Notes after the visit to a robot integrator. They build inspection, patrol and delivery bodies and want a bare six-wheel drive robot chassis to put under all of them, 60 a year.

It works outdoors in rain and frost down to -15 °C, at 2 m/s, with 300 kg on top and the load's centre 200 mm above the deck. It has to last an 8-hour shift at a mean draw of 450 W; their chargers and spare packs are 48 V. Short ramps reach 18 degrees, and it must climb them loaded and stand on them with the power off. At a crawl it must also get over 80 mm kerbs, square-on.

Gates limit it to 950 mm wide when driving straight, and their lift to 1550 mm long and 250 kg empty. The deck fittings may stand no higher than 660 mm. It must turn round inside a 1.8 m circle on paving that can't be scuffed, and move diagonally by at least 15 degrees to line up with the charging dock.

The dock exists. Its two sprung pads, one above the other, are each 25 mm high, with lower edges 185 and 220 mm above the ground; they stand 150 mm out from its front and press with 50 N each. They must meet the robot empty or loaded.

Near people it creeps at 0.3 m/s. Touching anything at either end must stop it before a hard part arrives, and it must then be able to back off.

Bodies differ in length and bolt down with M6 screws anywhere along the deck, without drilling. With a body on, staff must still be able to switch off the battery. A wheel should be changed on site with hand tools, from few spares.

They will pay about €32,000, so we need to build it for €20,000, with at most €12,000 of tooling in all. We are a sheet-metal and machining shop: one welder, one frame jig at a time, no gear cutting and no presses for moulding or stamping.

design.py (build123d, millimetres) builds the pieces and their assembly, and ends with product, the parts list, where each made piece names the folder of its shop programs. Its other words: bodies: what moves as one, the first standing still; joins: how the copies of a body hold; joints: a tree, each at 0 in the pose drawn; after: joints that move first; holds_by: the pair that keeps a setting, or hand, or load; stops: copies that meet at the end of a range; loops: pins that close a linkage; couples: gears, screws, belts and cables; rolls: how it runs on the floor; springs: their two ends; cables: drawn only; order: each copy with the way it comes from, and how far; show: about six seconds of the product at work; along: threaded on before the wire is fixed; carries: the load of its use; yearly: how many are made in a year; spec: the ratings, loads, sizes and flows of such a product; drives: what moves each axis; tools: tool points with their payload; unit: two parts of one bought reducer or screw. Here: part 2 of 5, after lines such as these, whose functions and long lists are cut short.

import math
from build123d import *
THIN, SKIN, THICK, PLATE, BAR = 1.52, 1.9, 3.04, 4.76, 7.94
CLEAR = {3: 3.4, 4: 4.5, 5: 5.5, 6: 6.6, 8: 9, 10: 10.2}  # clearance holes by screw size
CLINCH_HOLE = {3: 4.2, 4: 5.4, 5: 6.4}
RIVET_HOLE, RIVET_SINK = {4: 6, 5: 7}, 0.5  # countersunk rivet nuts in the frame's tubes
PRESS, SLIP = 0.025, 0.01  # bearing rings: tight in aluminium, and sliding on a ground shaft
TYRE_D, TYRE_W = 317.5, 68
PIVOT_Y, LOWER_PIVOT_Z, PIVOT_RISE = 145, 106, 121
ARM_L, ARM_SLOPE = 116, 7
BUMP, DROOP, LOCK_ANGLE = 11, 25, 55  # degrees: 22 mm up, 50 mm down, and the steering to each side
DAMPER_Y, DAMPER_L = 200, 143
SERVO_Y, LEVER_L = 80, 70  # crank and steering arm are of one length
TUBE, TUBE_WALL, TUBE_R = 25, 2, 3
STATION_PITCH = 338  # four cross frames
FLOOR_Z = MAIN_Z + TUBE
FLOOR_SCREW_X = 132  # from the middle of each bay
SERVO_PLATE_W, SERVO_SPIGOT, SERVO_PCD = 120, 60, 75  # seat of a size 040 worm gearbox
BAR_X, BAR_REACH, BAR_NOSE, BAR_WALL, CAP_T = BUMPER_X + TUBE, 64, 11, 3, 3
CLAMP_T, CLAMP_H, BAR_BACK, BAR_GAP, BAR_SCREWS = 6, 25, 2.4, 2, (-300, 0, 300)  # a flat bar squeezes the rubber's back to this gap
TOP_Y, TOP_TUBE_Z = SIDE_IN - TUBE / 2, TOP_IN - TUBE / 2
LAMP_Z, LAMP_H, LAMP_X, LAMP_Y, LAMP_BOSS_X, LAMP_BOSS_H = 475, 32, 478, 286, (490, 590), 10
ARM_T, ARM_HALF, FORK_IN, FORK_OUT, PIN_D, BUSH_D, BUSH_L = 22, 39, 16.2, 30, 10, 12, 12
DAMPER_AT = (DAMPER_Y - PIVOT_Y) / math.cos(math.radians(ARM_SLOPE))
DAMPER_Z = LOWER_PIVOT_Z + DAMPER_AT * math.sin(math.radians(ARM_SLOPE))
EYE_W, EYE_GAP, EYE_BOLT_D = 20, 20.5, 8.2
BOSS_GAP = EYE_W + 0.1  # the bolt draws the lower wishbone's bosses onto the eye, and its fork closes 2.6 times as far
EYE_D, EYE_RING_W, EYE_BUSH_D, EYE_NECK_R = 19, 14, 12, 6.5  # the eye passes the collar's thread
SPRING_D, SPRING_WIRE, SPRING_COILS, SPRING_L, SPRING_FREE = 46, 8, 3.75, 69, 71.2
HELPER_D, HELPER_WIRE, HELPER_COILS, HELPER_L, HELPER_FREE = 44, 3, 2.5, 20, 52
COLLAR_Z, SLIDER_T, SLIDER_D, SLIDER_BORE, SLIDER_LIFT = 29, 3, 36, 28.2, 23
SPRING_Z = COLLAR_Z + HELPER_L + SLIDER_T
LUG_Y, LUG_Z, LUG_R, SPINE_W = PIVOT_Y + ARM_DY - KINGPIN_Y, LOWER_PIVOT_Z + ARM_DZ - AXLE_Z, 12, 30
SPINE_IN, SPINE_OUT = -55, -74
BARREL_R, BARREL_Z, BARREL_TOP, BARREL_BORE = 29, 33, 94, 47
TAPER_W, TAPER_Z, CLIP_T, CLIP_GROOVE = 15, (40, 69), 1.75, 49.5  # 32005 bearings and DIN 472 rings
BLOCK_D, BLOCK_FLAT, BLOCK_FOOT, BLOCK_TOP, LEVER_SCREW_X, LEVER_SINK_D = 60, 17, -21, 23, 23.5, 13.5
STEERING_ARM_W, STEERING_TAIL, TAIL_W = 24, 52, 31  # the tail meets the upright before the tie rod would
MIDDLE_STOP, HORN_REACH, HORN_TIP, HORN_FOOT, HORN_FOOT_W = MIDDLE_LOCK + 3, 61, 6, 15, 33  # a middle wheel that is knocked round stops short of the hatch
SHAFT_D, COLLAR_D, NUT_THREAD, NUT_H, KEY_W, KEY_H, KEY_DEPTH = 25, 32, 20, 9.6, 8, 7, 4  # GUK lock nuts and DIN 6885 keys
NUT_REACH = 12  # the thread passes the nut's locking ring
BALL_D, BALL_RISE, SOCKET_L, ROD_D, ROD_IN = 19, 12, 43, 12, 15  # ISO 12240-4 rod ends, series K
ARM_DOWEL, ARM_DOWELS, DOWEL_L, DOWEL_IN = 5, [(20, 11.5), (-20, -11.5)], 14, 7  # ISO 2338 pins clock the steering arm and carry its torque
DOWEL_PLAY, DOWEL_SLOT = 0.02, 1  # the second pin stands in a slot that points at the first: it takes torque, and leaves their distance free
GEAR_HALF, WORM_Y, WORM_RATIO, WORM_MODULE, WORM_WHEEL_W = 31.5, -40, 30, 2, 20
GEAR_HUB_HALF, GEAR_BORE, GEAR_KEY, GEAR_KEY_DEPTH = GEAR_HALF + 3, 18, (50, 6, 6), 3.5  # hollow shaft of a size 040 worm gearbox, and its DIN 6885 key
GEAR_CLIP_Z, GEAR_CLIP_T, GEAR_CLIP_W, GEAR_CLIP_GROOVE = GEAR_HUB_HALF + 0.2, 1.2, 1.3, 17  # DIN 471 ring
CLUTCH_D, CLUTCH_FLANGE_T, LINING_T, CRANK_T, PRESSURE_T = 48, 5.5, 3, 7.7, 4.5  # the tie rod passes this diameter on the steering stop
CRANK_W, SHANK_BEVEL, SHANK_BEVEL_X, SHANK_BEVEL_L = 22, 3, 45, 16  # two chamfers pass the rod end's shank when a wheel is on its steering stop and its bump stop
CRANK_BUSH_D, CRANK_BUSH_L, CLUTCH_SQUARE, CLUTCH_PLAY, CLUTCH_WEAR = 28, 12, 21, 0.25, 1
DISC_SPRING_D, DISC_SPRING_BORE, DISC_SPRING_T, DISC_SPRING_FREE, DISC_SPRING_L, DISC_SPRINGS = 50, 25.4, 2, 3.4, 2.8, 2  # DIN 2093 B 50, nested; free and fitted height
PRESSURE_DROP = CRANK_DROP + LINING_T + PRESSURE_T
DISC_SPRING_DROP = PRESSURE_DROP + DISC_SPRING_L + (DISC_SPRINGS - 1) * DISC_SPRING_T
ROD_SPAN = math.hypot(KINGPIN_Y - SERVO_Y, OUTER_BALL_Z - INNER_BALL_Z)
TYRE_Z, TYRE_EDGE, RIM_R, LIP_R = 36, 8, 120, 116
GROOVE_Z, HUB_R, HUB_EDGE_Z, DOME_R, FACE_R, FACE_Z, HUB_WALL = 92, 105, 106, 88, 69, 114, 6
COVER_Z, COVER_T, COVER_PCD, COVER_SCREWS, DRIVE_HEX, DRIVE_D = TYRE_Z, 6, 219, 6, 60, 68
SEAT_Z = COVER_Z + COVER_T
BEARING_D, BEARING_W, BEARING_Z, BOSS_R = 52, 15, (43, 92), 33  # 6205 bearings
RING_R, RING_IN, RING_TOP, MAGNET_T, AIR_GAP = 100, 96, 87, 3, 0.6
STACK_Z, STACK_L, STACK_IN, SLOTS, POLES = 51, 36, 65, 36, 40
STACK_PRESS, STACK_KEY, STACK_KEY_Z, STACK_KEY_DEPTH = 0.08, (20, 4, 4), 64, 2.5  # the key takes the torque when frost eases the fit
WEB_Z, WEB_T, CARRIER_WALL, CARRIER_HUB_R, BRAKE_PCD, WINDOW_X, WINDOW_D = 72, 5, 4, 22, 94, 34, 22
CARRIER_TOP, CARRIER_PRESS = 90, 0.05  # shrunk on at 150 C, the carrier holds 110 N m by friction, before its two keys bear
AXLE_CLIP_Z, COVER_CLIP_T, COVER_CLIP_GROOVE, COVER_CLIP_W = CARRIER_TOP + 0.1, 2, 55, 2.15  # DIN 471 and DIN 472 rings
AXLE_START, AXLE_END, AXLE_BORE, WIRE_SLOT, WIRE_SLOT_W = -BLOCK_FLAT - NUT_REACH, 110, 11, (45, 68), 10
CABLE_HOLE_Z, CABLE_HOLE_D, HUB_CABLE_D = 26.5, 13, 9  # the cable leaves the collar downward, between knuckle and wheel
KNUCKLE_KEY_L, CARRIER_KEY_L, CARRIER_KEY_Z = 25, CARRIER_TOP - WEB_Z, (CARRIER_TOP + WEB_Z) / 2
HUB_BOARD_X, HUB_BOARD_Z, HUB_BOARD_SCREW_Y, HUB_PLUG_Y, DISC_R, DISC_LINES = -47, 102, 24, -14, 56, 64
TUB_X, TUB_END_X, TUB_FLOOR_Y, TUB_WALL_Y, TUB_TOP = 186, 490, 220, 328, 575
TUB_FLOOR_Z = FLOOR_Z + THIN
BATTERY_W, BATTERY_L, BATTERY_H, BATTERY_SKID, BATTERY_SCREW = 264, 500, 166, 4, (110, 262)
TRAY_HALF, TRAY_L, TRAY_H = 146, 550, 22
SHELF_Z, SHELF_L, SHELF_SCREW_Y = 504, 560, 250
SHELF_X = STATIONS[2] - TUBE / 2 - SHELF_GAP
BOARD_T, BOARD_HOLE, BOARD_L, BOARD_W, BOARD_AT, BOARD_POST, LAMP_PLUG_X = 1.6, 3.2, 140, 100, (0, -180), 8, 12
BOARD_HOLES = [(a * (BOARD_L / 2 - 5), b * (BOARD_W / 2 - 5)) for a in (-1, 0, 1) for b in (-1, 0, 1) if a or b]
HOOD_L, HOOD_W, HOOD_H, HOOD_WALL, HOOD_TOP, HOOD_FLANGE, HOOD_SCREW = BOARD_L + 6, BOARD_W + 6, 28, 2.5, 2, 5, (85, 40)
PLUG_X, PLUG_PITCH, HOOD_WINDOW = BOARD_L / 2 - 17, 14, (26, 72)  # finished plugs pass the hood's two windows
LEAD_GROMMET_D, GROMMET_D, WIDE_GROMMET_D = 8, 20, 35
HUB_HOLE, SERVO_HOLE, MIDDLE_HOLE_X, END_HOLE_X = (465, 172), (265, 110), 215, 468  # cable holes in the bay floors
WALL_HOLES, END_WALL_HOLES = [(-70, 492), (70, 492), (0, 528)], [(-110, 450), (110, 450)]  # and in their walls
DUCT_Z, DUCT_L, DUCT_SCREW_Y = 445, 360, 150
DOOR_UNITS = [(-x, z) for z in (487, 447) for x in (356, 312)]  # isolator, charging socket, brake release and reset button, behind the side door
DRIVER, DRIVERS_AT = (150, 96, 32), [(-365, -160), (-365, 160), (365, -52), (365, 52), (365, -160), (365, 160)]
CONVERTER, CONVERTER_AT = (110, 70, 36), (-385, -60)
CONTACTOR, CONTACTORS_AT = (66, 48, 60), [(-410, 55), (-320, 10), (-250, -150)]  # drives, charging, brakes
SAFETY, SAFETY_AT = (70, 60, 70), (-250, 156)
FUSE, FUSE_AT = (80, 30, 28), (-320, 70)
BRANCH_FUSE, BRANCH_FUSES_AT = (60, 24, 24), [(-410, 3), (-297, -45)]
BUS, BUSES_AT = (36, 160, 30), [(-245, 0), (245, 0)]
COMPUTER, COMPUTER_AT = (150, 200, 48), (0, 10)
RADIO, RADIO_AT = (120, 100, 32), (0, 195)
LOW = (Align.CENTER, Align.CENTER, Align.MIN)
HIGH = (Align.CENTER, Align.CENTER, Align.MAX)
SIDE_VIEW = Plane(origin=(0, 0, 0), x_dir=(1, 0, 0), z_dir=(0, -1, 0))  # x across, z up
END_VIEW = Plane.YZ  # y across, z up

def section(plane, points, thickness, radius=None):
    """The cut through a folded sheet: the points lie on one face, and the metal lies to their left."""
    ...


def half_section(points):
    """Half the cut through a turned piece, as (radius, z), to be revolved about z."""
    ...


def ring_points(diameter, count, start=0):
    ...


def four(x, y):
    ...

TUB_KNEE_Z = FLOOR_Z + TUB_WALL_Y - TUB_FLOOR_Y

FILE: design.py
FLOOR_SCREWS = [(STATION_PITCH * k + a * FLOOR_SCREW_X, b * DAMPER_Y) for k in (-1, 0, 1) for a in (-1, 1) for b in (-1, 1)]
HUB_HOLES, SERVO_HOLES = ([(x, b * hole[1]) for x in (-hole[0], MIDDLE_HOLE_X, hole[0]) for b in (-1, 1)] for hole in (HUB_HOLE, SERVO_HOLE))
FLOOR_HOLES = [*SERVO_HOLES, (-END_HOLE_X, 0), (END_HOLE_X, 0)]


def foot_screws(size, at=(0, 0)):
    """Each unit has two feet, at opposite corners."""
    return [(at[0] + a * (size[0] / 2 - 8), at[1] + a * (size[1] / 2 - 8) * (0.5 if size == DRIVER else 1)) for a in (-1, 1)]


FLOOR_UNITS = [*[(DRIVER, at) for at in DRIVERS_AT], (CONVERTER, CONVERTER_AT), *[(CONTACTOR, at) for at in CONTACTORS_AT], (FUSE, FUSE_AT), (SAFETY, SAFETY_AT),
               *[(BRANCH_FUSE, at) for at in BRANCH_FUSES_AT], *[(BUS, at) for at in BUSES_AT]]
UNIT_SCREWS = [p for size, at in FLOOR_UNITS for p in foot_screws(size, at)]
SHELF_UNIT_SCREWS = [*foot_screws(COMPUTER, COMPUTER_AT), *foot_screws(RADIO, RADIO_AT)]
SHELF_NUTS = [*SHELF_UNIT_SCREWS, *[(BOARD_AT[0] + x, BOARD_AT[1] + y) for x, y in four(*HOOD_SCREW)]]


def bay_tub(end):
    """end is -1 for the front bay, 1 for the rear one. Its two end walls are welded in all round."""
    half = [(TUB_FLOOR_Y, FLOOR_Z), (TUB_WALL_Y, TUB_KNEE_Z), (TUB_WALL_Y, TUB_TOP)]
    with BuildPart() as tub:
        extrude(section(END_VIEW.offset(end * TUB_X), [*[(-y, z) for y, z in reversed(half)], *half], THIN), TUB_END_X - TUB_X, dir=(end, 0, 0))
        with BuildSketch(Plane.XY.offset(FLOOR_Z)):
            for points, diameter in ((HUB_HOLES + FLOOR_HOLES, GROMMET_D), (FLOOR_SCREWS, CLEAR[5]), (UNIT_SCREWS, CLINCH_HOLE[4])):
                with Locations(*[(x, y) for x, y in points if end * x > TUB_X]):
                    Circle(diameter / 2)
        extrude(amount=THIN, mode=Mode.SUBTRACT)
        if end < 0:
            with BuildSketch(SIDE_VIEW.offset(-TUB_WALL_Y)):
                with Locations(*DOOR_UNITS):
                    Circle(22.3 / 2)
            extrude(amount=THIN, mode=Mode.SUBTRACT)
    return tub.part


def make_front_tub():
    return bay_tub(-1)


def make_rear_tub():
    return bay_tub(1)


def tub_wall(holes, diameter, duct):
    ease = THIN * math.tan(math.radians(22.5))
    half = [(TUB_FLOOR_Y - ease, TUB_FLOOR_Z), (TUB_WALL_Y - THIN, TUB_KNEE_Z + ease), (TUB_WALL_Y - THIN, TUB_TOP)]
    with BuildPart() as wall:
        with BuildSketch() as outline:
            Polygon(*half, *[(-y, z) for y, z in reversed(half)], align=None)
            fillet(outline.vertices().sort_by(Axis.Y)[:4], THIN)
            with Locations(*holes):
                Circle(diameter / 2, mode=Mode.SUBTRACT)
            if duct:
                with Locations((-DUCT_SCREW_Y, DUCT_Z), (DUCT_SCREW_Y, DUCT_Z)):
                    Circle(CLINCH_HOLE[4] / 2, mode=Mode.SUBTRACT)
        extrude(amount=THIN)
    return wall.part


def make_inner_tub_wall():
    return tub_wall(WALL_HOLES, WIDE_GROMMET_D, duct=True)


def make_outer_tub_wall():
    return tub_wall(END_WALL_HOLES, GROMMET_D, duct=False)


def make_battery_tray():
    with BuildPart() as tray:
        extrude(section(SIDE_VIEW, [(-TRAY_HALF, TRAY_H), (-TRAY_HALF, 0), (TRAY_HALF, 0), (TRAY_HALF, TRAY_H)], SKIN), TRAY_L / 2, both=True)
        with BuildSketch():
            with Locations(*four(FLOOR_SCREW_X, DAMPER_Y)):
                Circle(CLEAR[5] / 2)
            with Locations(*four(*BATTERY_SCREW)):
                Circle(CLINCH_HOLE[5] / 2)
        extrude(amount=SKIN, mode=Mode.SUBTRACT)
    return tray.part


def make_shelf():
    with BuildPart() as shelf:
        extrude(section(SIDE_VIEW, [(-SHELF_X, TUB_TOP), (-SHELF_X, SHELF_Z), (SHELF_X, SHELF_Z), (SHELF_X, TUB_TOP)], SKIN), SHELF_L / 2, both=True)
        with BuildSketch(END_VIEW):
            with Locations((-SHELF_SCREW_Y, TOP_TUBE_Z), (SHELF_SCREW_Y, TOP_TUBE_Z)):
                Circle(CLEAR[5] / 2)
            with Locations((0, WALL_HOLES[-1][1] + 2)):  # cable way
                RectangleRounded(90, 32, 10)
        extrude(amount=SHELF_X, both=True, mode=Mode.SUBTRACT)
        with BuildSketch(Plane.XY.offset(SHELF_Z)):
            with Locations(*SHELF_NUTS):
                Circle(CLINCH_HOLE[4] / 2)
            with Locations(BOARD_AT):
                with Locations(*BOARD_HOLES):
                    Circle(CLINCH_HOLE[3] / 2)
        extrude(amount=SKIN, mode=Mode.SUBTRACT)
    return shelf.part


def make_controller_board():
    with BuildPart() as board:
        with BuildSketch():
            Rectangle(BOARD_L, BOARD_W)
            with Locations(*BOARD_HOLES):
                Circle(BOARD_HOLE / 2, mode=Mode.SUBTRACT)
        extrude(amount=BOARD_T)
    return board.part


# Five plugs stand along each end of the controller board
PLUG_ROWS = {-1: ("front right lamp", "dock", "front drivers", "front left lamp", "supply"), 1: ("rear right lamp", "safety", "rear drivers", "rear left lamp", "computer")}
PLUGS = {name: (end * PLUG_X, PLUG_PITCH * (2 - k)) for end, row in PLUG_ROWS.items() for k, name in enumerate(row)}


def hood_band(width):
    """The line of the hood's seal."""
    with BuildSketch() as band:
        for grow, mode in ((width / 2, Mode.ADD), (-width / 2, Mode.SUBTRACT)):
            RectangleRounded(HOOD_L + 9 + 2 * grow, HOOD_W + 9 + 2 * grow, 7.5 + grow, mode=mode)
    return band.sketch


def make_controller_hood():
    """Keeps spray off the controller board"""
    with BuildPart() as hood:
        with BuildSketch():
            RectangleRounded(2 * HOOD_SCREW[0] + 12, HOOD_W + 18, 12)
        extrude(amount=HOOD_FLANGE)
        with BuildSketch():
            RectangleRounded(HOOD_L + 2 * HOOD_WALL, HOOD_W + 2 * HOOD_WALL, 3 + HOOD_WALL)
        extrude(amount=HOOD_H + HOOD_TOP)
        with BuildSketch():
            RectangleRounded(HOOD_L, HOOD_W, 3)
        extrude(amount=HOOD_H, mode=Mode.SUBTRACT)
        extrude(hood_band(5), 2, mode=Mode.SUBTRACT)
        with Locations(*four(*HOOD_SCREW)):
            Hole(CLEAR[4] / 2)
        with BuildSketch(Plane.XY.offset(HOOD_H)):
            with GridLocations(2 * PLUG_X, 0, 2, 1):
                RectangleRounded(*HOOD_WINDOW, 4)
        extrude(amount=HOOD_TOP, mode=Mode.SUBTRACT)
    return hood.part


LAMP_BOARD = (LAMP_BOSS_X[1] - LAMP_BOSS_X[0] + 12, 26)
LAMP_BOARD_HOLES = [(a * (LAMP_BOSS_X[1] - LAMP_BOSS_X[0]) / 2, 0) for a in (-1, 1)]
HUB_BOARD = (24, 2 * HUB_BOARD_SCREW_Y + 10)
HUB_BOARD_HOLES = [(2, a * HUB_BOARD_SCREW_Y) for a in (-1, 1)]


def make_lamp_board():
    with BuildPart() as board:
        with BuildSketch():
            Rectangle(*LAMP_BOARD)
            with Locations(*LAMP_BOARD_HOLES):
                Circle(BOARD_HOLE / 2, mode=Mode.SUBTRACT)
        extrude(amount=BOARD_T)
    return board.part


def make_hub_board():
    """Reads the code disc and gathers the Hall sensors' leads"""
    with BuildPart() as board:
        with BuildSketch():
            Rectangle(*HUB_BOARD)
            with Locations(*HUB_BOARD_HOLES):
                Circle(BOARD_HOLE / 2, mode=Mode.SUBTRACT)
        extrude(amount=BOARD_T)
    return board.part


# ---------------------------------------------------------------- suspension and steering

def wishbone_plan(lower):
    """From the inner pivot, the x axis, out along y to the fork."""
    r, neck = ARM_T / 2, ARM_L - 20
    waist = DAMPER_AT + 15
    with BuildSketch() as plan:
        outer = [(ARM_HALF, -r), (ARM_HALF, waist), (FORK_OUT, neck), (FORK_OUT, ARM_L + r)]
        if lower:  # two bosses hold the damper's eye
            inner = [(FORK_IN, ARM_L + r), (FORK_IN, waist + 4), (BOSS_GAP / 2, DAMPER_AT + r), (BOSS_GAP / 2, DAMPER_AT - r), (ARM_HALF - 13, DAMPER_AT - 22), (ARM_HALF - 13, r + 3)]
        else:  # the spring passes through
            inner = [(FORK_IN, ARM_L + r), (FORK_IN, neck), (ARM_HALF - 12, waist), (ARM_HALF - 12, r + 3)]
        half = outer + inner
        Polygon(*half, *[(-x, y) for x, y in reversed(half)], align=None)
        fillet(plan.vertices().filter_by(lambda v: 0 < v.Y < ARM_L), 6)
    return plan.sketch


def wishbone(lower):
    with BuildPart() as arm:
        extrude(wishbone_plan(lower), ARM_T / 2, both=True)
        ends = arm.edges().filter_by(Axis.X).group_by(Axis.Y)
        fillet(ends[0] + ends[-1], ARM_END_R)
        with BuildSketch(END_VIEW):
            Circle(BUSH_D / 2)
            with Locations((ARM_L, 0)):
                Circle(PIN_D / 2)
            if lower:
                with Locations((DAMPER_AT, 0)):
                    Circle(EYE_BOLT_D / 2)
        extrude(amount=ARM_HALF, both=True, mode=Mode.SUBTRACT)
    return arm.part


ARM_END_R = 10


def make_lower_wishbone():
    return wishbone(lower=True)


def make_upper_wishbone():
    return wishbone(lower=False)


def make_spring():
    with BuildPart() as spring:
        Cylinder(SPRING_D / 2, SPRING_L, align=LOW)
        Hole(SPRING_D / 2 - SPRING_WIRE)
    return spring.part


def make_helper_spring():
    with BuildPart() as spring:
        Cylinder(HELPER_D / 2, HELPER_L, align=LOW)
        Hole(HELPER_D / 2 - HELPER_WIRE)
    return spring.part


SLIDER_OUTSIDE = [(SLIDER_D / 2 - 0.5, 0), (SLIDER_D / 2, 0.5), (SLIDER_D / 2, HELPER_L), (SPRING_D / 2, HELPER_L), (SPRING_D / 2, HELPER_L + SLIDER_T)]
SLIDER_INSIDE = [(SLIDER_BORE / 2, 0), (SLIDER_BORE / 2, HELPER_L + SLIDER_T - 0.3), (SLIDER_BORE / 2 + 0.3, HELPER_L + SLIDER_T)]


def make_spring_slider():
    """Seat between the two springs; its skirt keeps the helper from closing solid"""
    with BuildPart() as slider:
        revolve(half_section([*SLIDER_OUTSIDE, *reversed(SLIDER_INSIDE)]), Axis.Z)
    return slider.part


def upright_side():
    """The upright seen along the pivots: the spine passes behind the axle's end."""
    foot, knee = LUG_Z - LUG_R, BARREL_Z - 4
    with BuildSketch(END_VIEW) as side:
        Polygon((BARREL_R, BARREL_Z), (BARREL_R, BARREL_TOP), (LUG_Y - LUG_R + 2, BARREL_TOP), (SPINE_OUT, knee), (SPINE_OUT, LUG_Z + 14), (LUG_Y - 8, foot),
                (LUG_Y + LUG_R, foot), (LUG_Y + LUG_R, LUG_Z + LUG_R), (SPINE_IN, LUG_Z + LUG_R + 4), (SPINE_IN, BARREL_Z), align=None)
        fillet(side.vertices().filter_by(lambda v: abs(v.X - SPINE_IN) < 0.1), 8)
        fillet(side.vertices().filter_by(lambda v: v.X < SPINE_IN - 1 or v.Y < LUG_Z + LUG_R + 1 or v.Y > BARREL_TOP - 1 and v.X < 0), 9)
    return side.sketch


def upright_plan():
    with BuildSketch() as plan:
        Circle(BARREL_R)
        Rectangle(SPINE_W, -SPINE_OUT, align=(Align.CENTER, Align.MAX))
        fillet(plan.vertices().filter_by(lambda v: -BARREL_R < v.Y < -10), 8)
    return plan.sketch


CLIP_Z = (TAPER_Z[0] + TAPER_W, TAPER_Z[1] - CLIP_T)


def make_upright():
    """Kingpin housing between the two wishbones"""
    with BuildPart() as upright:
        extrude(upright_side(), BARREL_R, both=True)
        extrude(upright_plan(), BARREL_TOP, both=True, mode=Mode.INTERSECT)
        with Locations((-SPINE_W, 0, BARREL_Z), (SPINE_W, 0, BARREL_Z)):
            Box(SPINE_W, 200, 100, align=HIGH, mode=Mode.SUBTRACT)
        with Locations((0, 0, BARREL_TOP)):
            CounterSinkHole((BARREL_BORE - PRESS) / 2, BARREL_BORE / 2 + 0.5, BARREL_TOP - BARREL_Z, 90)
        with Locations(*[(0, 0, z + CLIP_T / 2) for z in CLIP_Z]):
            Cylinder(CLIP_GROOVE / 2, CLIP_T + 0.1, mode=Mode.SUBTRACT)
        with BuildSketch(END_VIEW):
            with Locations((LUG_Y, LUG_Z), (LUG_Y, LUG_Z + PIVOT_RISE)):
                Circle(BUSH_D / 2)
        extrude(amount=BARREL_R, both=True, mode=Mode.SUBTRACT)
    return upright.part


SEAT_R, HOUSING_R = (SHAFT_D - SLIP) / 2, (BEARING_D - PRESS) / 2
KINGPIN_SEAT_TOP = TAPER_Z[1] + TAPER_W - 1
KINGPIN_TOP = TAPER_Z[1] + TAPER_W + NUT_REACH
KNUCKLE_PROFILE = [(BLOCK_D / 2 - 1, BLOCK_FOOT), (BLOCK_D / 2, BLOCK_FOOT + 1), (BLOCK_D / 2, BLOCK_TOP), (COLLAR_D / 2, BLOCK_TOP), (COLLAR_D / 2, TAPER_Z[0] - 0.7), (COLLAR_D / 2 - 0.7, TAPER_Z[0]),
                   (SEAT_R, TAPER_Z[0]), (SEAT_R, KINGPIN_SEAT_TOP - 0.7), (SHAFT_D / 2 - 0.7, KINGPIN_SEAT_TOP), (NUT_THREAD / 2, KINGPIN_SEAT_TOP), (NUT_THREAD / 2, KINGPIN_TOP - 0.8), (NUT_THREAD / 2 - 0.8, KINGPIN_TOP)]
KEYWAY_TO = SHAFT_D / 2 + KEY_H - KEY_DEPTH + 0.3


def make_knuckle():
    """Kingpin and axle block in one"""
    with BuildPart() as knuckle:
        revolve(half_section([(0, BLOCK_FOOT), *KNUCKLE_PROFILE, (0, KINGPIN_TOP)]), Axis.Z)
        with Locations((0, 0, KINGPIN_SEAT_TOP)):  # thread relief
            Cylinder(NUT_THREAD / 2, 1.6, align=LOW, mode=Mode.SUBTRACT)
            Cylinder(NUT_THREAD / 2 - 0.75, 1.6, align=LOW)
        with Locations((0, -BLOCK_FLAT - 10, 0), (0, BLOCK_FLAT + 10, 0)):
            Box(BLOCK_D, 20, BLOCK_D, mode=Mode.SUBTRACT)
        with Locations(Plane(origin=(0, BLOCK_FLAT, 0), z_dir=(0, 1, 0))):
            CounterSinkHole(SHAFT_D / 2, SHAFT_D / 2 + 0.5, counter_sink_angle=90)
        Box(KEYWAY_TO, BLOCK_D, KEY_W, align=(Align.MIN, Align.CENTER, Align.CENTER), mode=Mode.SUBTRACT)
        with Locations((-LEVER_SCREW_X, 0, BLOCK_TOP), (LEVER_SCREW_X, 0, BLOCK_TOP)):
            Hole(3, 11)
        with Locations(*[(x, y, BLOCK_TOP) for x, y in ARM_DOWELS]):
            Hole(ARM_DOWEL / 2, DOWEL_IN + 1)
    return knuckle.part


def dowel_slot(d, place):
    """Lies along a radius of the lever."""
    with BuildSketch() as slot:
        with Locations(place):
            SlotCenterToCenter(DOWEL_SLOT, d + DOWEL_PLAY, rotation=math.degrees(math.atan2(place[1], place[0])))
    return slot.sketch


def stop_horn(side, spine):
    """Its inner edge lies flat on the upright's spine when the wheel has turned to the stop."""
    edge = SPINE_W / 2
    corners = [Vector(p).rotate(Axis.Z, -MIDDLE_STOP) for p in ((edge, HORN_FOOT), (edge + HORN_FOOT_W, HORN_FOOT), (edge + HORN_TIP, HORN_REACH), (edge, HORN_REACH))]
    with BuildSketch() as horn:
        Polygon(*[(side * p.X, spine * p.Y) for p in corners][::side * spine], align=None)
        fillet(horn.vertices(), 1)
    return horn.sketch


def steering_lever(spine=0):
    """spine: the way along y to the upright, on an arm with stop horns."""
    with BuildPart() as arm:
        with BuildSketch() as plan:
            Circle(29)
            Rectangle(2 * 29, 48, mode=Mode.INTERSECT)  # the flats pass the upright's lower lug
            with Locations((-STEERING_TAIL / 2, 0)):
                SlotCenterToCenter(STEERING_TAIL, TAIL_W)
            with Locations((LEVER_L / 2, 0)):
                SlotCenterToCenter(LEVER_L, STEERING_ARM_W)
            for side in (-1, 1) if spine else ():
                add(stop_horn(side, spine))
            fillet(plan.vertices().filter_by(lambda v: 20 < abs(v.X) < 29 and abs(v.Y) > 5), 6)
            Circle(COLLAR_D / 2 + 0.15, mode=Mode.SUBTRACT)
        extrude(amount=BAR)
        with Locations((LEVER_L, 0, BAR)):
            Hole(CLEAR[10] / 2)
        with Locations((-LEVER_SCREW_X, 0, BAR), (LEVER_SCREW_X, 0, BAR)):
            CounterSinkHole(CLEAR[6] / 2, LEVER_SINK_D / 2, counter_sink_angle=90)
        with Locations((*ARM_DOWELS[0], BAR)):
            Hole((ARM_DOWEL + DOWEL_PLAY) / 2)
        extrude(dowel_slot(ARM_DOWEL, ARM_DOWELS[1]), BAR, mode=Mode.SUBTRACT)
    return arm.part


def make_steering_arm():
    """Its flank meets the upright just past one lock, and its tail just past the other"""
    return steering_lever()


def make_left_middle_steering_arm():
    return steering_lever(spine=-1)


def make_right_middle_steering_arm():
    return steering_lever(spine=1)


SHANK_BEVEL_Y, SHANK_BEVEL_R = CRANK_W / 2 + 0.8, SHANK_BEVEL + 0.8


def make_crank():
    """Both faces of its hub are the clutch's friction faces"""
    with BuildPart() as crank:
        with BuildSketch() as plan:
            Circle(CLUTCH_D / 2)
            with Locations((LEVER_L / 2, 0)):
                SlotCenterToCenter(LEVER_L, CRANK_W)
            fillet(plan.vertices().filter_by(lambda v: 20 < v.X < CLUTCH_D / 2 and abs(v.Y) > 5), 15)
        extrude(amount=CRANK_T)
        with Locations(Plane(origin=(0, 0, 0), z_dir=(0, 0, -1))):
            CounterSinkHole(CRANK_BUSH_D / 2, CRANK_BUSH_D / 2 + 0.5, counter_sink_angle=90)
        with Locations((LEVER_L, 0, CRANK_T)):
            Hole(CLEAR[10] / 2)
        with BuildSketch():
            with Locations((SHANK_BEVEL_X, -SHANK_BEVEL_Y), (SHANK_BEVEL_X, SHANK_BEVEL_Y)):
                SlotCenterToCenter(SHANK_BEVEL_L, 2 * SHANK_BEVEL_R)
        extrude(amount=SHANK_BEVEL + 0.2, taper=45, mode=Mode.SUBTRACT)
    return crank.part


STEM_R, STEM_TOP, CLUTCH_FACE = (GEAR_BORE - SLIP) / 2, GEAR_HUB_HALF + 4, -GEAR_HUB_HALF - CLUTCH_FLANGE_T
SQUARE_TOP, SQUARE_END, CLUTCH_END = PRESSURE_T + CLUTCH_WEAR - PRESSURE_DROP, CLUTCH_WEAR - DISC_SPRING_DROP, -DISC_SPRING_DROP - NUT_REACH
STEM_PROFILE = [(STEM_R - 0.8, STEM_TOP), (STEM_R, STEM_TOP - 0.8), (STEM_R, -GEAR_HUB_HALF), (CLUTCH_D / 2 - 0.5, -GEAR_HUB_HALF), (CLUTCH_D / 2, -GEAR_HUB_HALF - 0.5)]
CLUTCH_PROFILE = [(NUT_THREAD / 2 - 0.8, CLUTCH_END), (NUT_THREAD / 2, CLUTCH_END + 0.8), (NUT_THREAD / 2, SQUARE_END), (SHAFT_D / 2 - 0.4, SQUARE_END), (SEAT_R, SQUARE_END + 0.4),
                  (SEAT_R, CLUTCH_FACE), (CLUTCH_D / 2 - 0.3, CLUTCH_FACE), (CLUTCH_D / 2, CLUTCH_FACE + 0.3)]


def make_clutch_shaft():
    """Keyed in the gearbox's hollow shaft; its flange drives the crank's upper face, and its square the pressure plate"""
    with BuildPart() as shaft:
        revolve(half_section([(0, CLUTCH_END), *CLUTCH_PROFILE, *reversed(STEM_PROFILE), (0, STEM_TOP)]), Axis.Z)
        for z, width, floor in ((SQUARE_END - 1.6, 1.6, NUT_THREAD - 1.5), (GEAR_CLIP_Z, GEAR_CLIP_W, GEAR_CLIP_GROOVE)):  # thread relief and circlip groove
            add(ring(floor, COLLAR_D, z, z + width), mode=Mode.SUBTRACT)
        with BuildSketch(Plane.XY.offset(SQUARE_END)):
            Circle(CLUTCH_D / 2)
            Rectangle(CLUTCH_SQUARE, CLUTCH_SQUARE, mode=Mode.SUBTRACT)
        extrude(amount=SQUARE_TOP - SQUARE_END, mode=Mode.SUBTRACT)
        with BuildSketch(END_VIEW.offset(GEAR_BORE / 2 - GEAR_KEY_DEPTH)):
            SlotOverall(*GEAR_KEY[:2], rotation=90)
        extrude(amount=GEAR_KEY_DEPTH, mode=Mode.SUBTRACT)
    return shaft.part


def make_pressure_plate():
    """Slides on the clutch shaft's square"""
    with BuildPart() as plate:
        with BuildSketch():
            Circle(DISC_SPRING_D / 2 + 0.5)
            RectangleRounded(CLUTCH_SQUARE + CLUTCH_PLAY, CLUTCH_SQUARE + CLUTCH_PLAY, 3.5, mode=Mode.SUBTRACT)
        extrude(amount=PRESSURE_T)
    return plate.part


ROD_HALF, ROD_THREAD = ROD_SPAN / 2 - SOCKET_L + ROD_IN, 26
ROD_PROFILE = [(ROD_D / 2, ROD_HALF - ROD_THREAD - 1), (5, ROD_HALF - ROD_THREAD), (5, ROD_HALF - 1), (4, ROD_HALF)]


def make_tie_rod():
    with BuildPart() as rod:
        revolve(half_section([(0, -ROD_HALF), *[(r, -z) for r, z in reversed(ROD_PROFILE)], *ROD_PROFILE, (0, ROD_HALF)]), Axis.Z)
    return rod.part

# ---------------------------------------------------------------- hub motor

def make_axle():
    """Fixed and hollow; the leads pass under the seal and the inner bearing, from a hole in the collar to a slot"""
    r, collar, thread, seat = SHAFT_D / 2, COLLAR_D / 2, NUT_THREAD / 2, 1 - BLOCK_FLAT
    with BuildPart() as axle:
        bore = [(0, AXLE_BORE_END + 0.3 * AXLE_BORE), (AXLE_BORE / 2, AXLE_BORE_END), (AXLE_BORE / 2, AXLE_START + 0.75), (AXLE_BORE / 2 + 0.75, AXLE_START)]
        revolve(half_section([*bore, *AXLE_PROFILE, (0, AXLE_END)]), Axis.Z)
        for z, width, floor in ((seat - 1.6, 1.6, thread - 0.75), (AXLE_CLIP_Z, 1.3, 23.9 / 2)):  # thread relief, and the groove of a DIN 471 ring
            with Locations((0, 0, z)):
                add(ring(2 * floor, COLLAR_D, 0, width), mode=Mode.SUBTRACT)
        with BuildSketch(END_VIEW.offset(r - KEY_DEPTH)):
            SlotOverall(KNUCKLE_KEY_L, KEY_W, rotation=90)
        extrude(amount=KEY_DEPTH, mode=Mode.SUBTRACT)
        with BuildSketch(SIDE_VIEW.offset(r - KEY_DEPTH), SIDE_VIEW.offset(-r)):
            with Locations((0, CARRIER_KEY_Z)):
                SlotCenterToCenter(CARRIER_KEY_L, KEY_W, rotation=90)
        extrude(amount=KEY_DEPTH, mode=Mode.SUBTRACT)
        with Locations((0, 0, CABLE_HOLE_Z)):
            Cylinder(CABLE_HOLE_D / 2, COLLAR_D, rotation=(-90, 0, 0), align=LOW, mode=Mode.SUBTRACT)
        with BuildSketch(END_VIEW):
            with Locations((0, sum(WIRE_SLOT) / 2)):
                SlotOverall(WIRE_SLOT[1] - WIRE_SLOT[0], WIRE_SLOT_W, rotation=90)
        extrude(amount=collar, mode=Mode.SUBTRACT)
    return axle.part


AXLE_BORE_END = 60
AXLE_PROFILE = [(NUT_THREAD / 2 - 0.8, AXLE_START), (NUT_THREAD / 2, AXLE_START + 0.8), (NUT_THREAD / 2, 1 - BLOCK_FLAT), (SHAFT_D / 2 - 0.7, 1 - BLOCK_FLAT), (SEAT_R, 1.7 - BLOCK_FLAT),
                (SEAT_R, BLOCK_FLAT), (COLLAR_D / 2, BLOCK_FLAT), (COLLAR_D / 2, BEARING_Z[0] - 0.7), (COLLAR_D / 2 - 0.7, BEARING_Z[0]), (SEAT_R, BEARING_Z[0]),
                (SEAT_R, AXLE_END - 0.7), (SHAFT_D / 2 - 0.7, AXLE_END)]
SPACER_Z = BEARING_Z[0] + BEARING_W
SPACER_PRESS, SPACER_LEAD_IN = 0.08, 0.5  # the open ring springs onto the axle, and so keeps its slit over the leads
SPACER_BORE_R = SEAT_R - SPACER_PRESS / 2


def make_spacer():
    """Open on one side, for the cable"""
    with BuildPart() as spacer:
        Cylinder(COLLAR_D / 2, WEB_Z - SPACER_Z, align=LOW)
        with Locations(Rot(180, 0, 0)):
            CounterSinkHole(SPACER_BORE_R, SPACER_BORE_R + SPACER_LEAD_IN, counter_sink_angle=90)
        Box(COLLAR_D, WIRE_SLOT_W, 2 * BEARING_W, align=(Align.MIN, Align.CENTER, Align.CENTER), mode=Mode.SUBTRACT)
    return spacer.part


CARRIER_Z, CARRIER_BORE_R = STACK_Z - 3, SEAT_R - CARRIER_PRESS / 2
CARRIER_OUTSIDE = [(STACK_IN + 3, CARRIER_Z), (STACK_IN + 3, STACK_Z), (STACK_IN + STACK_PRESS / 2, STACK_Z), (STACK_IN + STACK_PRESS / 2, WEB_Z + WEB_T - 1), (STACK_IN - 1, WEB_Z + WEB_T),
                   (CARRIER_HUB_R, WEB_Z + WEB_T), (CARRIER_HUB_R, CARRIER_TOP - 1), (CARRIER_HUB_R - 1, CARRIER_TOP)]
CARRIER_INSIDE = [(STACK_IN - CARRIER_WALL, CARRIER_Z), (STACK_IN - CARRIER_WALL, WEB_Z), (SHAFT_D / 2 + 0.5, WEB_Z), (CARRIER_BORE_R, WEB_Z + 0.5), (CARRIER_BORE_R, CARRIER_TOP)]
BRAKE_SCREWS = ring_points(BRAKE_PCD, 3, 60)
HUB_BOARD_POSTS = [(HUB_BOARD_X + x, y) for x, y in HUB_BOARD_HOLES]


def make_stator_carrier():
    with BuildPart() as carrier:
        revolve(half_section([*CARRIER_OUTSIDE, *reversed(CARRIER_INSIDE)]), Axis.Z)
        Box(KEY_W, 2 * KEYWAY_TO, 2 * AXLE_END, mode=Mode.SUBTRACT)
        with BuildSketch(Plane.XY.offset(WEB_Z)):
            with Locations((WINDOW_X, 0)):
                Circle(WINDOW_D / 2)
            with Locations(*BRAKE_SCREWS):
                Circle(CLEAR[6] / 2)
            with Locations(*HUB_BOARD_POSTS):
                Circle(1.5)
        extrude(amount=WEB_T, mode=Mode.SUBTRACT)
        with BuildSketch(END_VIEW.offset(STACK_IN - STACK_KEY_DEPTH)):
            with Locations((0, STACK_KEY_Z)):
                SlotOverall(*STACK_KEY[:2], rotation=90)
        extrude(amount=STACK_KEY[2], mode=Mode.SUBTRACT)
    return carrier.part


# The inner bearing locates the wheel, between a shoulder and a circlip; the outer one floats on the axle.
# The rotor is let down over the stator, and lifted off it, on three M6 jacking screws, along 5.4 mm guide studs in the cover's screw holes
COVER_TOP, JACK_HOLES = SPACER_Z + 5, ring_points(COVER_PCD, 3, 30)
COVER_RIM_Z = COVER_Z + 1  # the screws sit in a sunk ring
COVER_RIM = [(HUB_R - 2, COVER_Z), (HUB_R - 1, COVER_RIM_Z)]
COVER_OUTSIDE = [(LIP_R - 0.55, COVER_RIM_Z), (LIP_R - 0.05, COVER_RIM_Z + 0.5), (LIP_R - 0.05, SEAT_Z - 0.5), (LIP_R - 0.55, SEAT_Z), (DRIVE_D / 2, SEAT_Z), (DRIVE_D / 2, COVER_TOP - 1), (DRIVE_D / 2 - 1, COVER_TOP)]
COVER_INSIDE = [(BEARING_D / 2 + 0.5, COVER_TOP), (HOUSING_R, COVER_TOP - 0.5), (HOUSING_R, BEARING_Z[0]), (BARREL_BORE / 2, BEARING_Z[0]), (BARREL_BORE / 2, COVER_Z)]
DRIVE_Z = SEAT_Z + 4


def make_hub_cover():
    with BuildPart() as cover:
        revolve(half_section([*COVER_RIM, *COVER_OUTSIDE, *COVER_INSIDE]), Axis.Z)
        with BuildSketch(Plane.XY.offset(DRIVE_Z)):  # hexagon for the brake disc
            Circle(DRIVE_D)
            RegularPolygon(DRIVE_HEX / 2, 6, major_radius=False, mode=Mode.SUBTRACT)
        extrude(amount=COVER_TOP - DRIVE_Z, mode=Mode.SUBTRACT)
        with Locations((0, 0, SPACER_Z)):
            Cylinder(COVER_CLIP_GROOVE / 2, COVER_CLIP_W, align=LOW, mode=Mode.SUBTRACT)
        with Locations(*[(x, y, SEAT_Z) for x, y in JACK_HOLES]):
            Hole(3)
        with Locations(*[(x, y, SEAT_Z) for x, y in ring_points(COVER_PCD, COVER_SCREWS)]):
            Hole(CLEAR[5] / 2)
    return cover.part


SHELL_FLOOR_Z = FACE_Z - HUB_WALL  # inside the dome
O_RING_R, O_RING_DEPTH, RELIEF_R, RELIEF_Z, SHELL_THREAD = RING_R + 2.7, 1.5, 22, AXLE_END + 0.7, 14
SHELL_FACE = [(0, FACE_Z), (FACE_R, FACE_Z), (DOME_R, HUB_EDGE_Z), (HUB_R - 2, HUB_EDGE_Z), (HUB_R, HUB_EDGE_Z - 2)]
SHELL_GROOVE = [(HUB_R + 0.6, GROOVE_Z), (LIP_R - 0.6, GROOVE_Z), (LIP_R, TYRE_Z + TYRE_W)]
SHELL_RIM = [(RIM_R - 1, TYRE_Z + TYRE_W), (RIM_R, TYRE_Z + TYRE_W - 1), (RIM_R, TYRE_Z + 1), (RIM_R - 1, TYRE_Z)]
SHELL_BORE = [(LIP_R + 0.6, TYRE_Z), (LIP_R, TYRE_Z + 0.6), (LIP_R, SEAT_Z), (O_RING_R, SEAT_Z), (O_RING_R, SEAT_Z + O_RING_DEPTH), (RING_R, SEAT_Z + O_RING_DEPTH), (RING_R, RING_TOP), (RING_IN + 1, RING_TOP)]
SHELL_FLOOR = [(RING_IN, HUB_EDGE_Z - HUB_WALL), (DOME_R - 1, HUB_EDGE_Z - HUB_WALL), (FACE_R - 1, SHELL_FLOOR_Z), (BOSS_R, SHELL_FLOOR_Z), (BOSS_R, BEARING_Z[1])]
SHELL_SEAT = [(BEARING_D / 2 + 0.5, BEARING_Z[1]), (HOUSING_R, BEARING_Z[1] + 0.5), (HOUSING_R, BEARING_Z[1] + BEARING_W), (RELIEF_R, BEARING_Z[1] + BEARING_W), (RELIEF_R, RELIEF_Z), (0, RELIEF_Z)]


def make_hub_shell():
    """Rim and outer cover in one casting."""
    with BuildPart() as shell:
        with BuildSketch(SIDE_VIEW) as half:
            Polygon(*SHELL_FACE, *SHELL_GROOVE, *SHELL_RIM, *SHELL_BORE, *SHELL_FLOOR, *SHELL_SEAT, align=None)
            fillet(half.vertices().filter_by(lambda v: any(math.dist((v.X, v.Y), p) < 0.01 for p in (*SHELL_GROOVE[:2], SHELL_FLOOR[0]))), 3)
        revolve(axis=Axis.Z)
        with Locations(*[Plane(origin=(x, y, SEAT_Z), z_dir=(0, 0, -1)) for x, y in ring_points(COVER_PCD, COVER_SCREWS)]):
            Hole(2.5, SHELL_THREAD)
    return shell.part


RING_Z = SEAT_Z + 0.3  # the cover seats on the shell, not on the ring
RING_PROFILE = [(RING_IN, RING_Z), (RING_R - 0.03, RING_Z), (RING_R - 0.03, RING_TOP - 0.8), (RING_R - 0.83, RING_TOP), (RING_IN, RING_TOP)]


def make_rotor_ring():
    """The magnets' back iron"""
    with BuildPart() as ring:
        revolve(half_section(RING_PROFILE), Axis.Z)
    return ring.part


# ---------------------------------------------------------------- standard parts

PITCH = {3: 0.5, 4: 0.7, 5: 0.8, 6: 1, 8: 1.25, 10: 1.5}
KEY_SIZE = {3: 2.5, 4: 3, 5: 4, 6: 5, 8: 6, 10: 8}


def turned(points):
    with BuildPart() as piece:
        revolve(half_section(points), Axis.Z)
    return piece.part


def ring(bore, outside, start, end):
    return turned([(bore / 2, start), (outside / 2, start), (outside / 2, end), (bore / 2, end)])


def screw(d, length, head, top, key):
    tip = 0.6 * PITCH[round(d)]
    with BuildPart() as piece:
        revolve(half_section([(0, -length), (d / 2 - tip, -length), (d / 2, tip - length), *head, (0, top)]), Axis.Z)
        with BuildSketch(Plane.XY.offset(top)):
            RegularPolygon(key / 2, 6, major_radius=False)
        extrude(amount=-0.4 * d, mode=Mode.SUBTRACT)
    return piece.part


def make_cap_screw(d, length):  # ISO 4762
    r = {3: 5.5, 4: 7, 5: 8.5, 6: 10, 8: 13}[d] / 2
    return screw(d, length, [(d / 2, 0), (r, 0), (r, 0.9 * d), (r - 0.1 * d, d)], d, KEY_SIZE[d])


def make_button_screw(d, length):  # ISO 7380
    r, high = {3: 5.7, 4: 7.6, 5: 9.5, 6: 10.5}[d] / 2, 0.55 * d
    return screw(d, length, [(d / 2, 0), (r, 0), (r, 0.15 * high), (0.82 * r, 0.6 * high), (0.42 * r, high)], high, {3: 2, 4: 2.5, 5: 3, 6: 4}[d])


def make_countersunk_screw(d, length):  # ISO 10642
    return screw(d, length, [(d / 2, -0.62 * d), (1.12 * d, 0)], 0, 4)


def make_tapping_screw(d, length):
    return screw(d, length, [(d / 2, 0), (2.8, 0), (2.8, 1), (1.6, 2.2)], 2.2, 1.5)


def make_shoulder_screw(length):  # ISO 7379, 10 with M8; the head bears on z = 0
    return screw(8, length + 13, [(4, -length), (PIN_D / 2 - 0.01, -length), (PIN_D / 2 - 0.01, 0), (8, 0), (8, 6.4), (7.4, 7)], 7, 5)


def make_bar_screw():  # shoulder screw 6 x 4 with M5
    neck = TUBE_WALL + BAR_GAP
    return screw(5, neck + 6, [(2.5, -neck), (3, -neck), (3, 0), (5, 0), (5, 4), (4.5, 4.5)], 4.5, 3)


def make_nut(d, flats, high, crown=0):
    with BuildPart() as nut:
        with BuildSketch():
            RegularPolygon(flats / 2, 6, major_radius=False)
        extrude(amount=high)
        if crown:  # the nylon ring's cup
            Cylinder(0.45 * flats, high + crown, align=LOW)
        Hole(d / 2)
    return nut.part


def make_clinch_nut(d):
    r, shank = {4: 7.9, 5: 8.7}[d] / 2, CLINCH_HOLE[d] / 2
    return turned([(d / 2, -0.9), (shank, -0.9), (shank, 0), (r, 0), (r, 2), (d / 2, 2)])


def make_clinch_stud():
    return turned([(0, 0), (2, 0), (2, 11.5), (1.55, 12), (0, 12)])


def make_rivet_nut():
    return turned([(3.6, 0.6), (4.95, 0.6), (4.95, 0), (4.45, 0), (4.45, -13.9), (3, -13.9), (3, -7.4), (3.6, -7.4)])


def make_flush_rivet_nut(d):
    body, mouth, end = RIVET_HOLE[d] / 2, d / 2 + 0.5, -6.5 - d
    return turned([(mouth, 0), (body + RIVET_SINK, 0), (body, -RIVET_SINK), (body, end), (d / 2, end), (d / 2, -6), (mouth, -6)])


def make_hex_spacer():
    with BuildPart() as spacer:
        with BuildSketch():
            RegularPolygon(2.75, 6, major_radius=False)
        extrude(amount=HUB_BOARD_Z - WEB_Z - WEB_T)
        Cylinder(1.5, WEB_T, align=HIGH)
        with Locations((0, 0, HUB_BOARD_Z - WEB_Z - WEB_T)):
            Hole(1.5, 8)
    return spacer.part


def make_lock_nut():  # GUK; the nylon ring lies in its outer end
    with BuildPart() as nut:
        revolve(half_section([(NUT_THREAD / 2, 0), (16, 0), (16, 6.6), (13.5, 6.6), (13.5, NUT_H), (NUT_THREAD / 2, NUT_H)]), Axis.Z)
        with PolarLocations(16, 4):
            Box(4, 4, 2 * NUT_H + 2, mode=Mode.SUBTRACT)
    return nut.part


def make_dowel(d):  # ISO 2338
    return turned([(0, 0), (d / 2 - 0.3, 0), (d / 2, 0.8), (d / 2, DOWEL_L - 0.8), (d / 2 - 0.3, DOWEL_L), (0, DOWEL_L)])


def make_bush():  # the flange lies on z = 0
    return turned([(PIN_D / 2 + 0.02, 1), (9, 1), (9, 0), (BUSH_D / 2 + 0.02, 0), (BUSH_D / 2 + 0.02, 1 - BUSH_L), (PIN_D / 2 + 0.02, 1 - BUSH_L)])


def make_disc_spring():  # DIN 2093, as fitted; its outer edge bears on z = 0
    return turned([(DISC_SPRING_D / 2, 0), (DISC_SPRING_D / 2, DISC_SPRING_T), (DISC_SPRING_BORE / 2, DISC_SPRING_L), (DISC_SPRING_BORE / 2, DISC_SPRING_L - DISC_SPRING_T)])


def make_key(length, width=KEY_W, height=KEY_H):  # DIN 6885 A
    with BuildPart() as key:
        with BuildSketch(END_VIEW):
            SlotOverall(length - 0.1, width - 0.02, rotation=90)
        extrude(amount=height)
    return key.part


def make_square_key(length):  # DIN 6885 B
    with BuildPart() as key:
        Box(KEY_H, KEY_W - 0.02, length - 0.1, align=(Align.MIN, Align.CENTER, Align.CENTER))
    return key.part


def make_circlip(bore, outside, thickness):
    with BuildPart() as clip:
        with BuildSketch():
            Circle(outside / 2)
            Circle(bore / 2, mode=Mode.SUBTRACT)
            Rectangle(outside, bore / 6, align=(Align.MIN, Align.CENTER), mode=Mode.SUBTRACT)
        extrude(amount=thickness)
    return clip.part


def make_shaft_seal():  # 32 x 47 x 6; the lip faces +z
    r = COLLAR_D / 2
    return turned([(r + 2, 0), (BARREL_BORE / 2 + 0.1, 0), (BARREL_BORE / 2 + 0.1, 6), (BARREL_BORE / 2 - 2, 6), (BARREL_BORE / 2 - 2, 2), (r + 3, 2), (r + 2, 5.5), (r + 0.6, 5.5), (r, 4), (r + 1, 2)])


def make_o_ring():
    with BuildPart() as o_ring:
        Torus(RING_R + 1.2, 1)
    return o_ring.part


def make_taper_cup():  # 32005; its back lies on z = 0
    return turned([(19.4, 0), (BARREL_BORE / 2, 0), (BARREL_BORE / 2, 11.5), (22.4, 11.5)])


def make_taper_cone():
    with BuildPart() as cone:
        revolve(half_section([(SHAFT_D / 2, 0), (15.5, 0), (15.5, 1.5), (19.75, 1.5), (22.35, 11.5), (18.5, 12.5), (18.5, TAPER_W), (SHAFT_D / 2, TAPER_W)]), Axis.Z)
    return cone.part


def make_tube_plug(height):
    with BuildPart() as plug:
        with BuildSketch():
            RectangleRounded(TUBE, height, TUBE_R)
        extrude(amount=CAP_T)
        with BuildSketch():
            RectangleRounded(TUBE - 2 * TUBE_WALL + 0.08, height - 2 * TUBE_WALL + 0.08, TUBE_R - TUBE_WALL)
            Rectangle(TUBE - 8, height - 8, mode=Mode.SUBTRACT)
        extrude(amount=-12)
    return plug.part


def make_grommet(hole, bore, panel=THIN, flange=2.5):
    r, lip = hole / 2, min(1.5, hole / 10)
    return turned([(bore / 2, 2), (r + flange, 2), (r + flange, 0), (r, 0), (r, -panel), (r + lip, -panel), (r, -panel - 2.5), (bore / 2, -panel - 2.5)])


def make_sealing_grommet(hole, ways):
    """The hole squeezes its waist by an eighth of the wall."""
    with BuildPart() as grommet:
        add(make_grommet(hole + 1.6, 0, flange=2))
        for x, y, d in ways:
            with Locations((x, y)):
                Hole(d / 2)
    return grommet.part


def make_cable_bush():
    """Closes a window of the hood; it is slit from the edge to each way, so that it goes round finished leads."""
    with BuildPart() as bush:
        for z, height, grow in ((0, 2, 2), (-HOOD_TOP, HOOD_TOP, 0), (-HOOD_TOP - 1.5, 1.5, 0.7)):
            with BuildSketch(Plane.XY.offset(z)):
                RectangleRounded(HOOD_WINDOW[0] + 2 * grow, HOOD_WINDOW[1] + 2 * grow, 4 + grow)
            extrude(amount=height)
        with GridLocations(0, PLUG_PITCH, 1, len(PLUG_ROWS[1])):
            Hole(2.5)
    return bush.part


# ---------------------------------------------------------------- bought units

def damper_stroke(angle):
    """How far the damper is pushed in when the wishbones swing up by that angle."""
    a = math.radians(ARM_SLOPE + angle)
    return DAMPER_L - math.dist((PIVOT_Y + DAMPER_AT * math.cos(a), LOWER_PIVOT_Z + DAMPER_AT * math.sin(a)), (DAMPER_Y, DAMPER_Z + DAMPER_L))


DAMPER_TOP, DAMPER_D, DAMPER_HEAD_D = 96, 28, 29.5
RUBBER_D, RUBBER_L, CUP_BORE = 22, 18, 25  # the bump rubber works over the last 3.4 of the stroke


def damper_eye(z):
    with BuildPart() as eye:
        with BuildSketch(END_VIEW):
            with Locations((0, z)):
                Circle(EYE_D / 2)
        extrude(amount=EYE_RING_W / 2, both=True)
        with Locations((0, 0, z)):
            Cylinder(EYE_BUSH_D / 2, EYE_W, rotation=(0, 90, 0))
    return eye.part


def make_damper_body():
    head = [(DAMPER_D / 2, SPRING_Z + SLIDER_LIFT), (DAMPER_HEAD_D / 2, SPRING_Z + SLIDER_LIFT), (DAMPER_HEAD_D / 2, DAMPER_TOP)]
    with BuildPart() as body:
        revolve(half_section([(0, 5), (EYE_NECK_R, 5), (EYE_NECK_R, 17), (DAMPER_D / 2, 21), *head, (5.05, DAMPER_TOP), (5.05, DAMPER_TOP - 8), (11, DAMPER_TOP - 8), (11, 26), (0, 26)]), Axis.Z)
        add(damper_eye(0))
        Cylinder(4.05, 2 * EYE_W, rotation=(0, 90, 0), mode=Mode.SUBTRACT)
    return body.part


def make_damper_rod():
    """With its piston, spring seat and the bump rubber's cup, whose rim ends the stroke."""
    piston, rim, seat = DAMPER_TOP - 8 + damper_stroke(-DROOP), DAMPER_TOP + damper_stroke(BUMP), SPRING_Z + SPRING_L
    with BuildPart() as rod:
        revolve(half_section([(0, piston - 8), (10.95, piston - 8), (10.95, piston), (5, piston), (5, seat), (CUP_BORE / 2, seat), (CUP_BORE / 2, rim), (DAMPER_D / 2, rim), (DAMPER_D / 2, seat),
                              (SPRING_D / 2, seat), (SPRING_D / 2, seat + 3), (EYE_NECK_R, seat + 7), (EYE_NECK_R, DAMPER_L - 5), (0, DAMPER_L - 5)]), Axis.Z)
        add(damper_eye(DAMPER_L))
        with Locations((0, 0, DAMPER_L)):
            Cylinder(4.05, 2 * EYE_W, rotation=(0, 90, 0), mode=Mode.SUBTRACT)
    return rod.part


def make_bump_rubber():  # it hangs under z = 0
    return ring(10, RUBBER_D, -RUBBER_L, 0)


def make_spring_collar():
    with BuildPart() as collar:
        Cylinder(SPRING_D / 2, 6, align=HIGH)
        Hole(DAMPER_D / 2)
        with PolarLocations(SPRING_D / 2, 4, start_angle=45):
            Box(5, 5, 12, mode=Mode.SUBTRACT)
    return collar.part


STUD_L, SOCKET_THREAD, BALL_W, ROD_EYE_D, ROD_EYE_W = 20, 20, 14, 28, 10.5


def make_ball_stud():  # the ball's centre is the origin; the stud points to -z
    with BuildPart() as stud:
        Sphere(BALL_D / 2)
        Box(2 * BALL_D, 2 * BALL_D, BALL_W, mode=Mode.INTERSECT)
        revolve(half_section([(0, 0), (5, 0), (5, -BALL_RISE - STUD_L), (0, -BALL_RISE - STUD_L)]), Axis.Z)
        with BuildSketch(Plane.XY.offset(-BALL_RISE)):
            RegularPolygon(6.5, 6, major_radius=False)
        extrude(amount=3)
    return stud.part


def make_ball_socket():  # the shank points to +y
    with BuildPart() as socket:
        Cylinder(ROD_EYE_D / 2, ROD_EYE_W)
        with BuildSketch():
            Polygon((0, 11), (5, 11), (7.5, 21), (7.5, SOCKET_L), (0, SOCKET_L), align=None)
        revolve(axis=Axis.Y)
        Sphere(BALL_D / 2 + 0.04, mode=Mode.SUBTRACT)
        with Locations(Plane(origin=(0, SOCKET_L, 0), z_dir=(0, 1, 0))):
            Hole(5, SOCKET_THREAD)
    return socket.part


SERVO_FLANGE_X, SERVO_END_X, SERVO_PLUG_X, SERVO_ROTOR_L = 70, 194, 135, 60
WORM_WHEEL_R = WORM_MODULE * WORM_RATIO / 2
WORM_R = -WORM_Y - WORM_WHEEL_R - 0.5


def make_servo_gearbox():
    with BuildPart() as case:
        with BuildSketch() as plan:
            with Locations((0, -12)):
                RectangleRounded(96, 118, 22)
        extrude(amount=GEAR_HALF - 4, both=True)
        Cylinder(44, 2 * GEAR_HALF)
        Cylinder(SERVO_SPIGOT / 2, 2 * GEAR_HALF + 5)
        with Locations((SERVO_FLANGE_X, WORM_Y, 0)):
            Cylinder(22, 30, rotation=(0, 90, 0), align=HIGH)
            Box(8, 60, 60, align=(Align.MAX, Align.CENTER, Align.CENTER))
            Cylinder(WORM_R + 1, 112, rotation=(0, 90, 0), align=HIGH, mode=Mode.SUBTRACT)
        Cylinder(33, 22, mode=Mode.SUBTRACT)
        Hole(15.05)
        for up in (-1, 1):
            with Locations(*[Plane(origin=(x, y, up * GEAR_HALF), z_dir=(0, 0, up)) for x, y in ring_points(SERVO_PCD, 4, 45)]):
                Hole(3, 12)
    return case.part


def make_servo_motor():
    with BuildPart() as motor:
        with BuildSketch(END_VIEW.offset(SERVO_FLANGE_X)):
            with Locations((WORM_Y, 0)):
                RectangleRounded(60, 60, 8)
        extrude(amount=SERVO_END_X - SERVO_FLANGE_X)
        with Locations((SERVO_FLANGE_X, WORM_Y, 0)):
            Cylinder(7.05, 10, rotation=(0, 90, 0), align=LOW, mode=Mode.SUBTRACT)
        with Locations((SERVO_FLANGE_X + 10, WORM_Y, 0)):
            Cylinder(16, SERVO_ROTOR_L + 4, rotation=(0, 90, 0), align=LOW, mode=Mode.SUBTRACT)
        with Locations((SERVO_PLUG_X, WORM_Y + 30, 0)):
            Cylinder(8, 12, rotation=(-90, 0, 0), align=LOW)
    return motor.part


def make_servo_rotor():  # worm, shaft and rotor, along z
    return turned([(0, -40), (WORM_R, -40), (WORM_R, 20), (7, 20), (7, SERVO_FLANGE_X + 12), (15.4, SERVO_FLANGE_X + 12), (15.4, SERVO_FLANGE_X + 12 + SERVO_ROTOR_L), (0, SERVO_FLANGE_X + 12 + SERVO_ROTOR_L)])


def make_servo_output():  # worm wheel, to its pitch circle, on its hollow shaft
    with BuildPart() as output:
        Cylinder(15, 2 * GEAR_HUB_HALF)
        Cylinder(WORM_WHEEL_R, WORM_WHEEL_W)
        with Locations(Plane(origin=(0, 0, -GEAR_HUB_HALF), z_dir=(0, 0, -1))):
            CounterSinkHole(GEAR_BORE / 2, GEAR_BORE / 2 + 1, counter_sink_angle=90)
        Box(GEAR_BORE / 2 + GEAR_KEY[2] - GEAR_KEY_DEPTH + 0.3, GEAR_KEY[1], 2 * GEAR_HUB_HALF, align=(Align.MIN, Align.CENTER, Align.CENTER), mode=Mode.SUBTRACT)
    return output.part
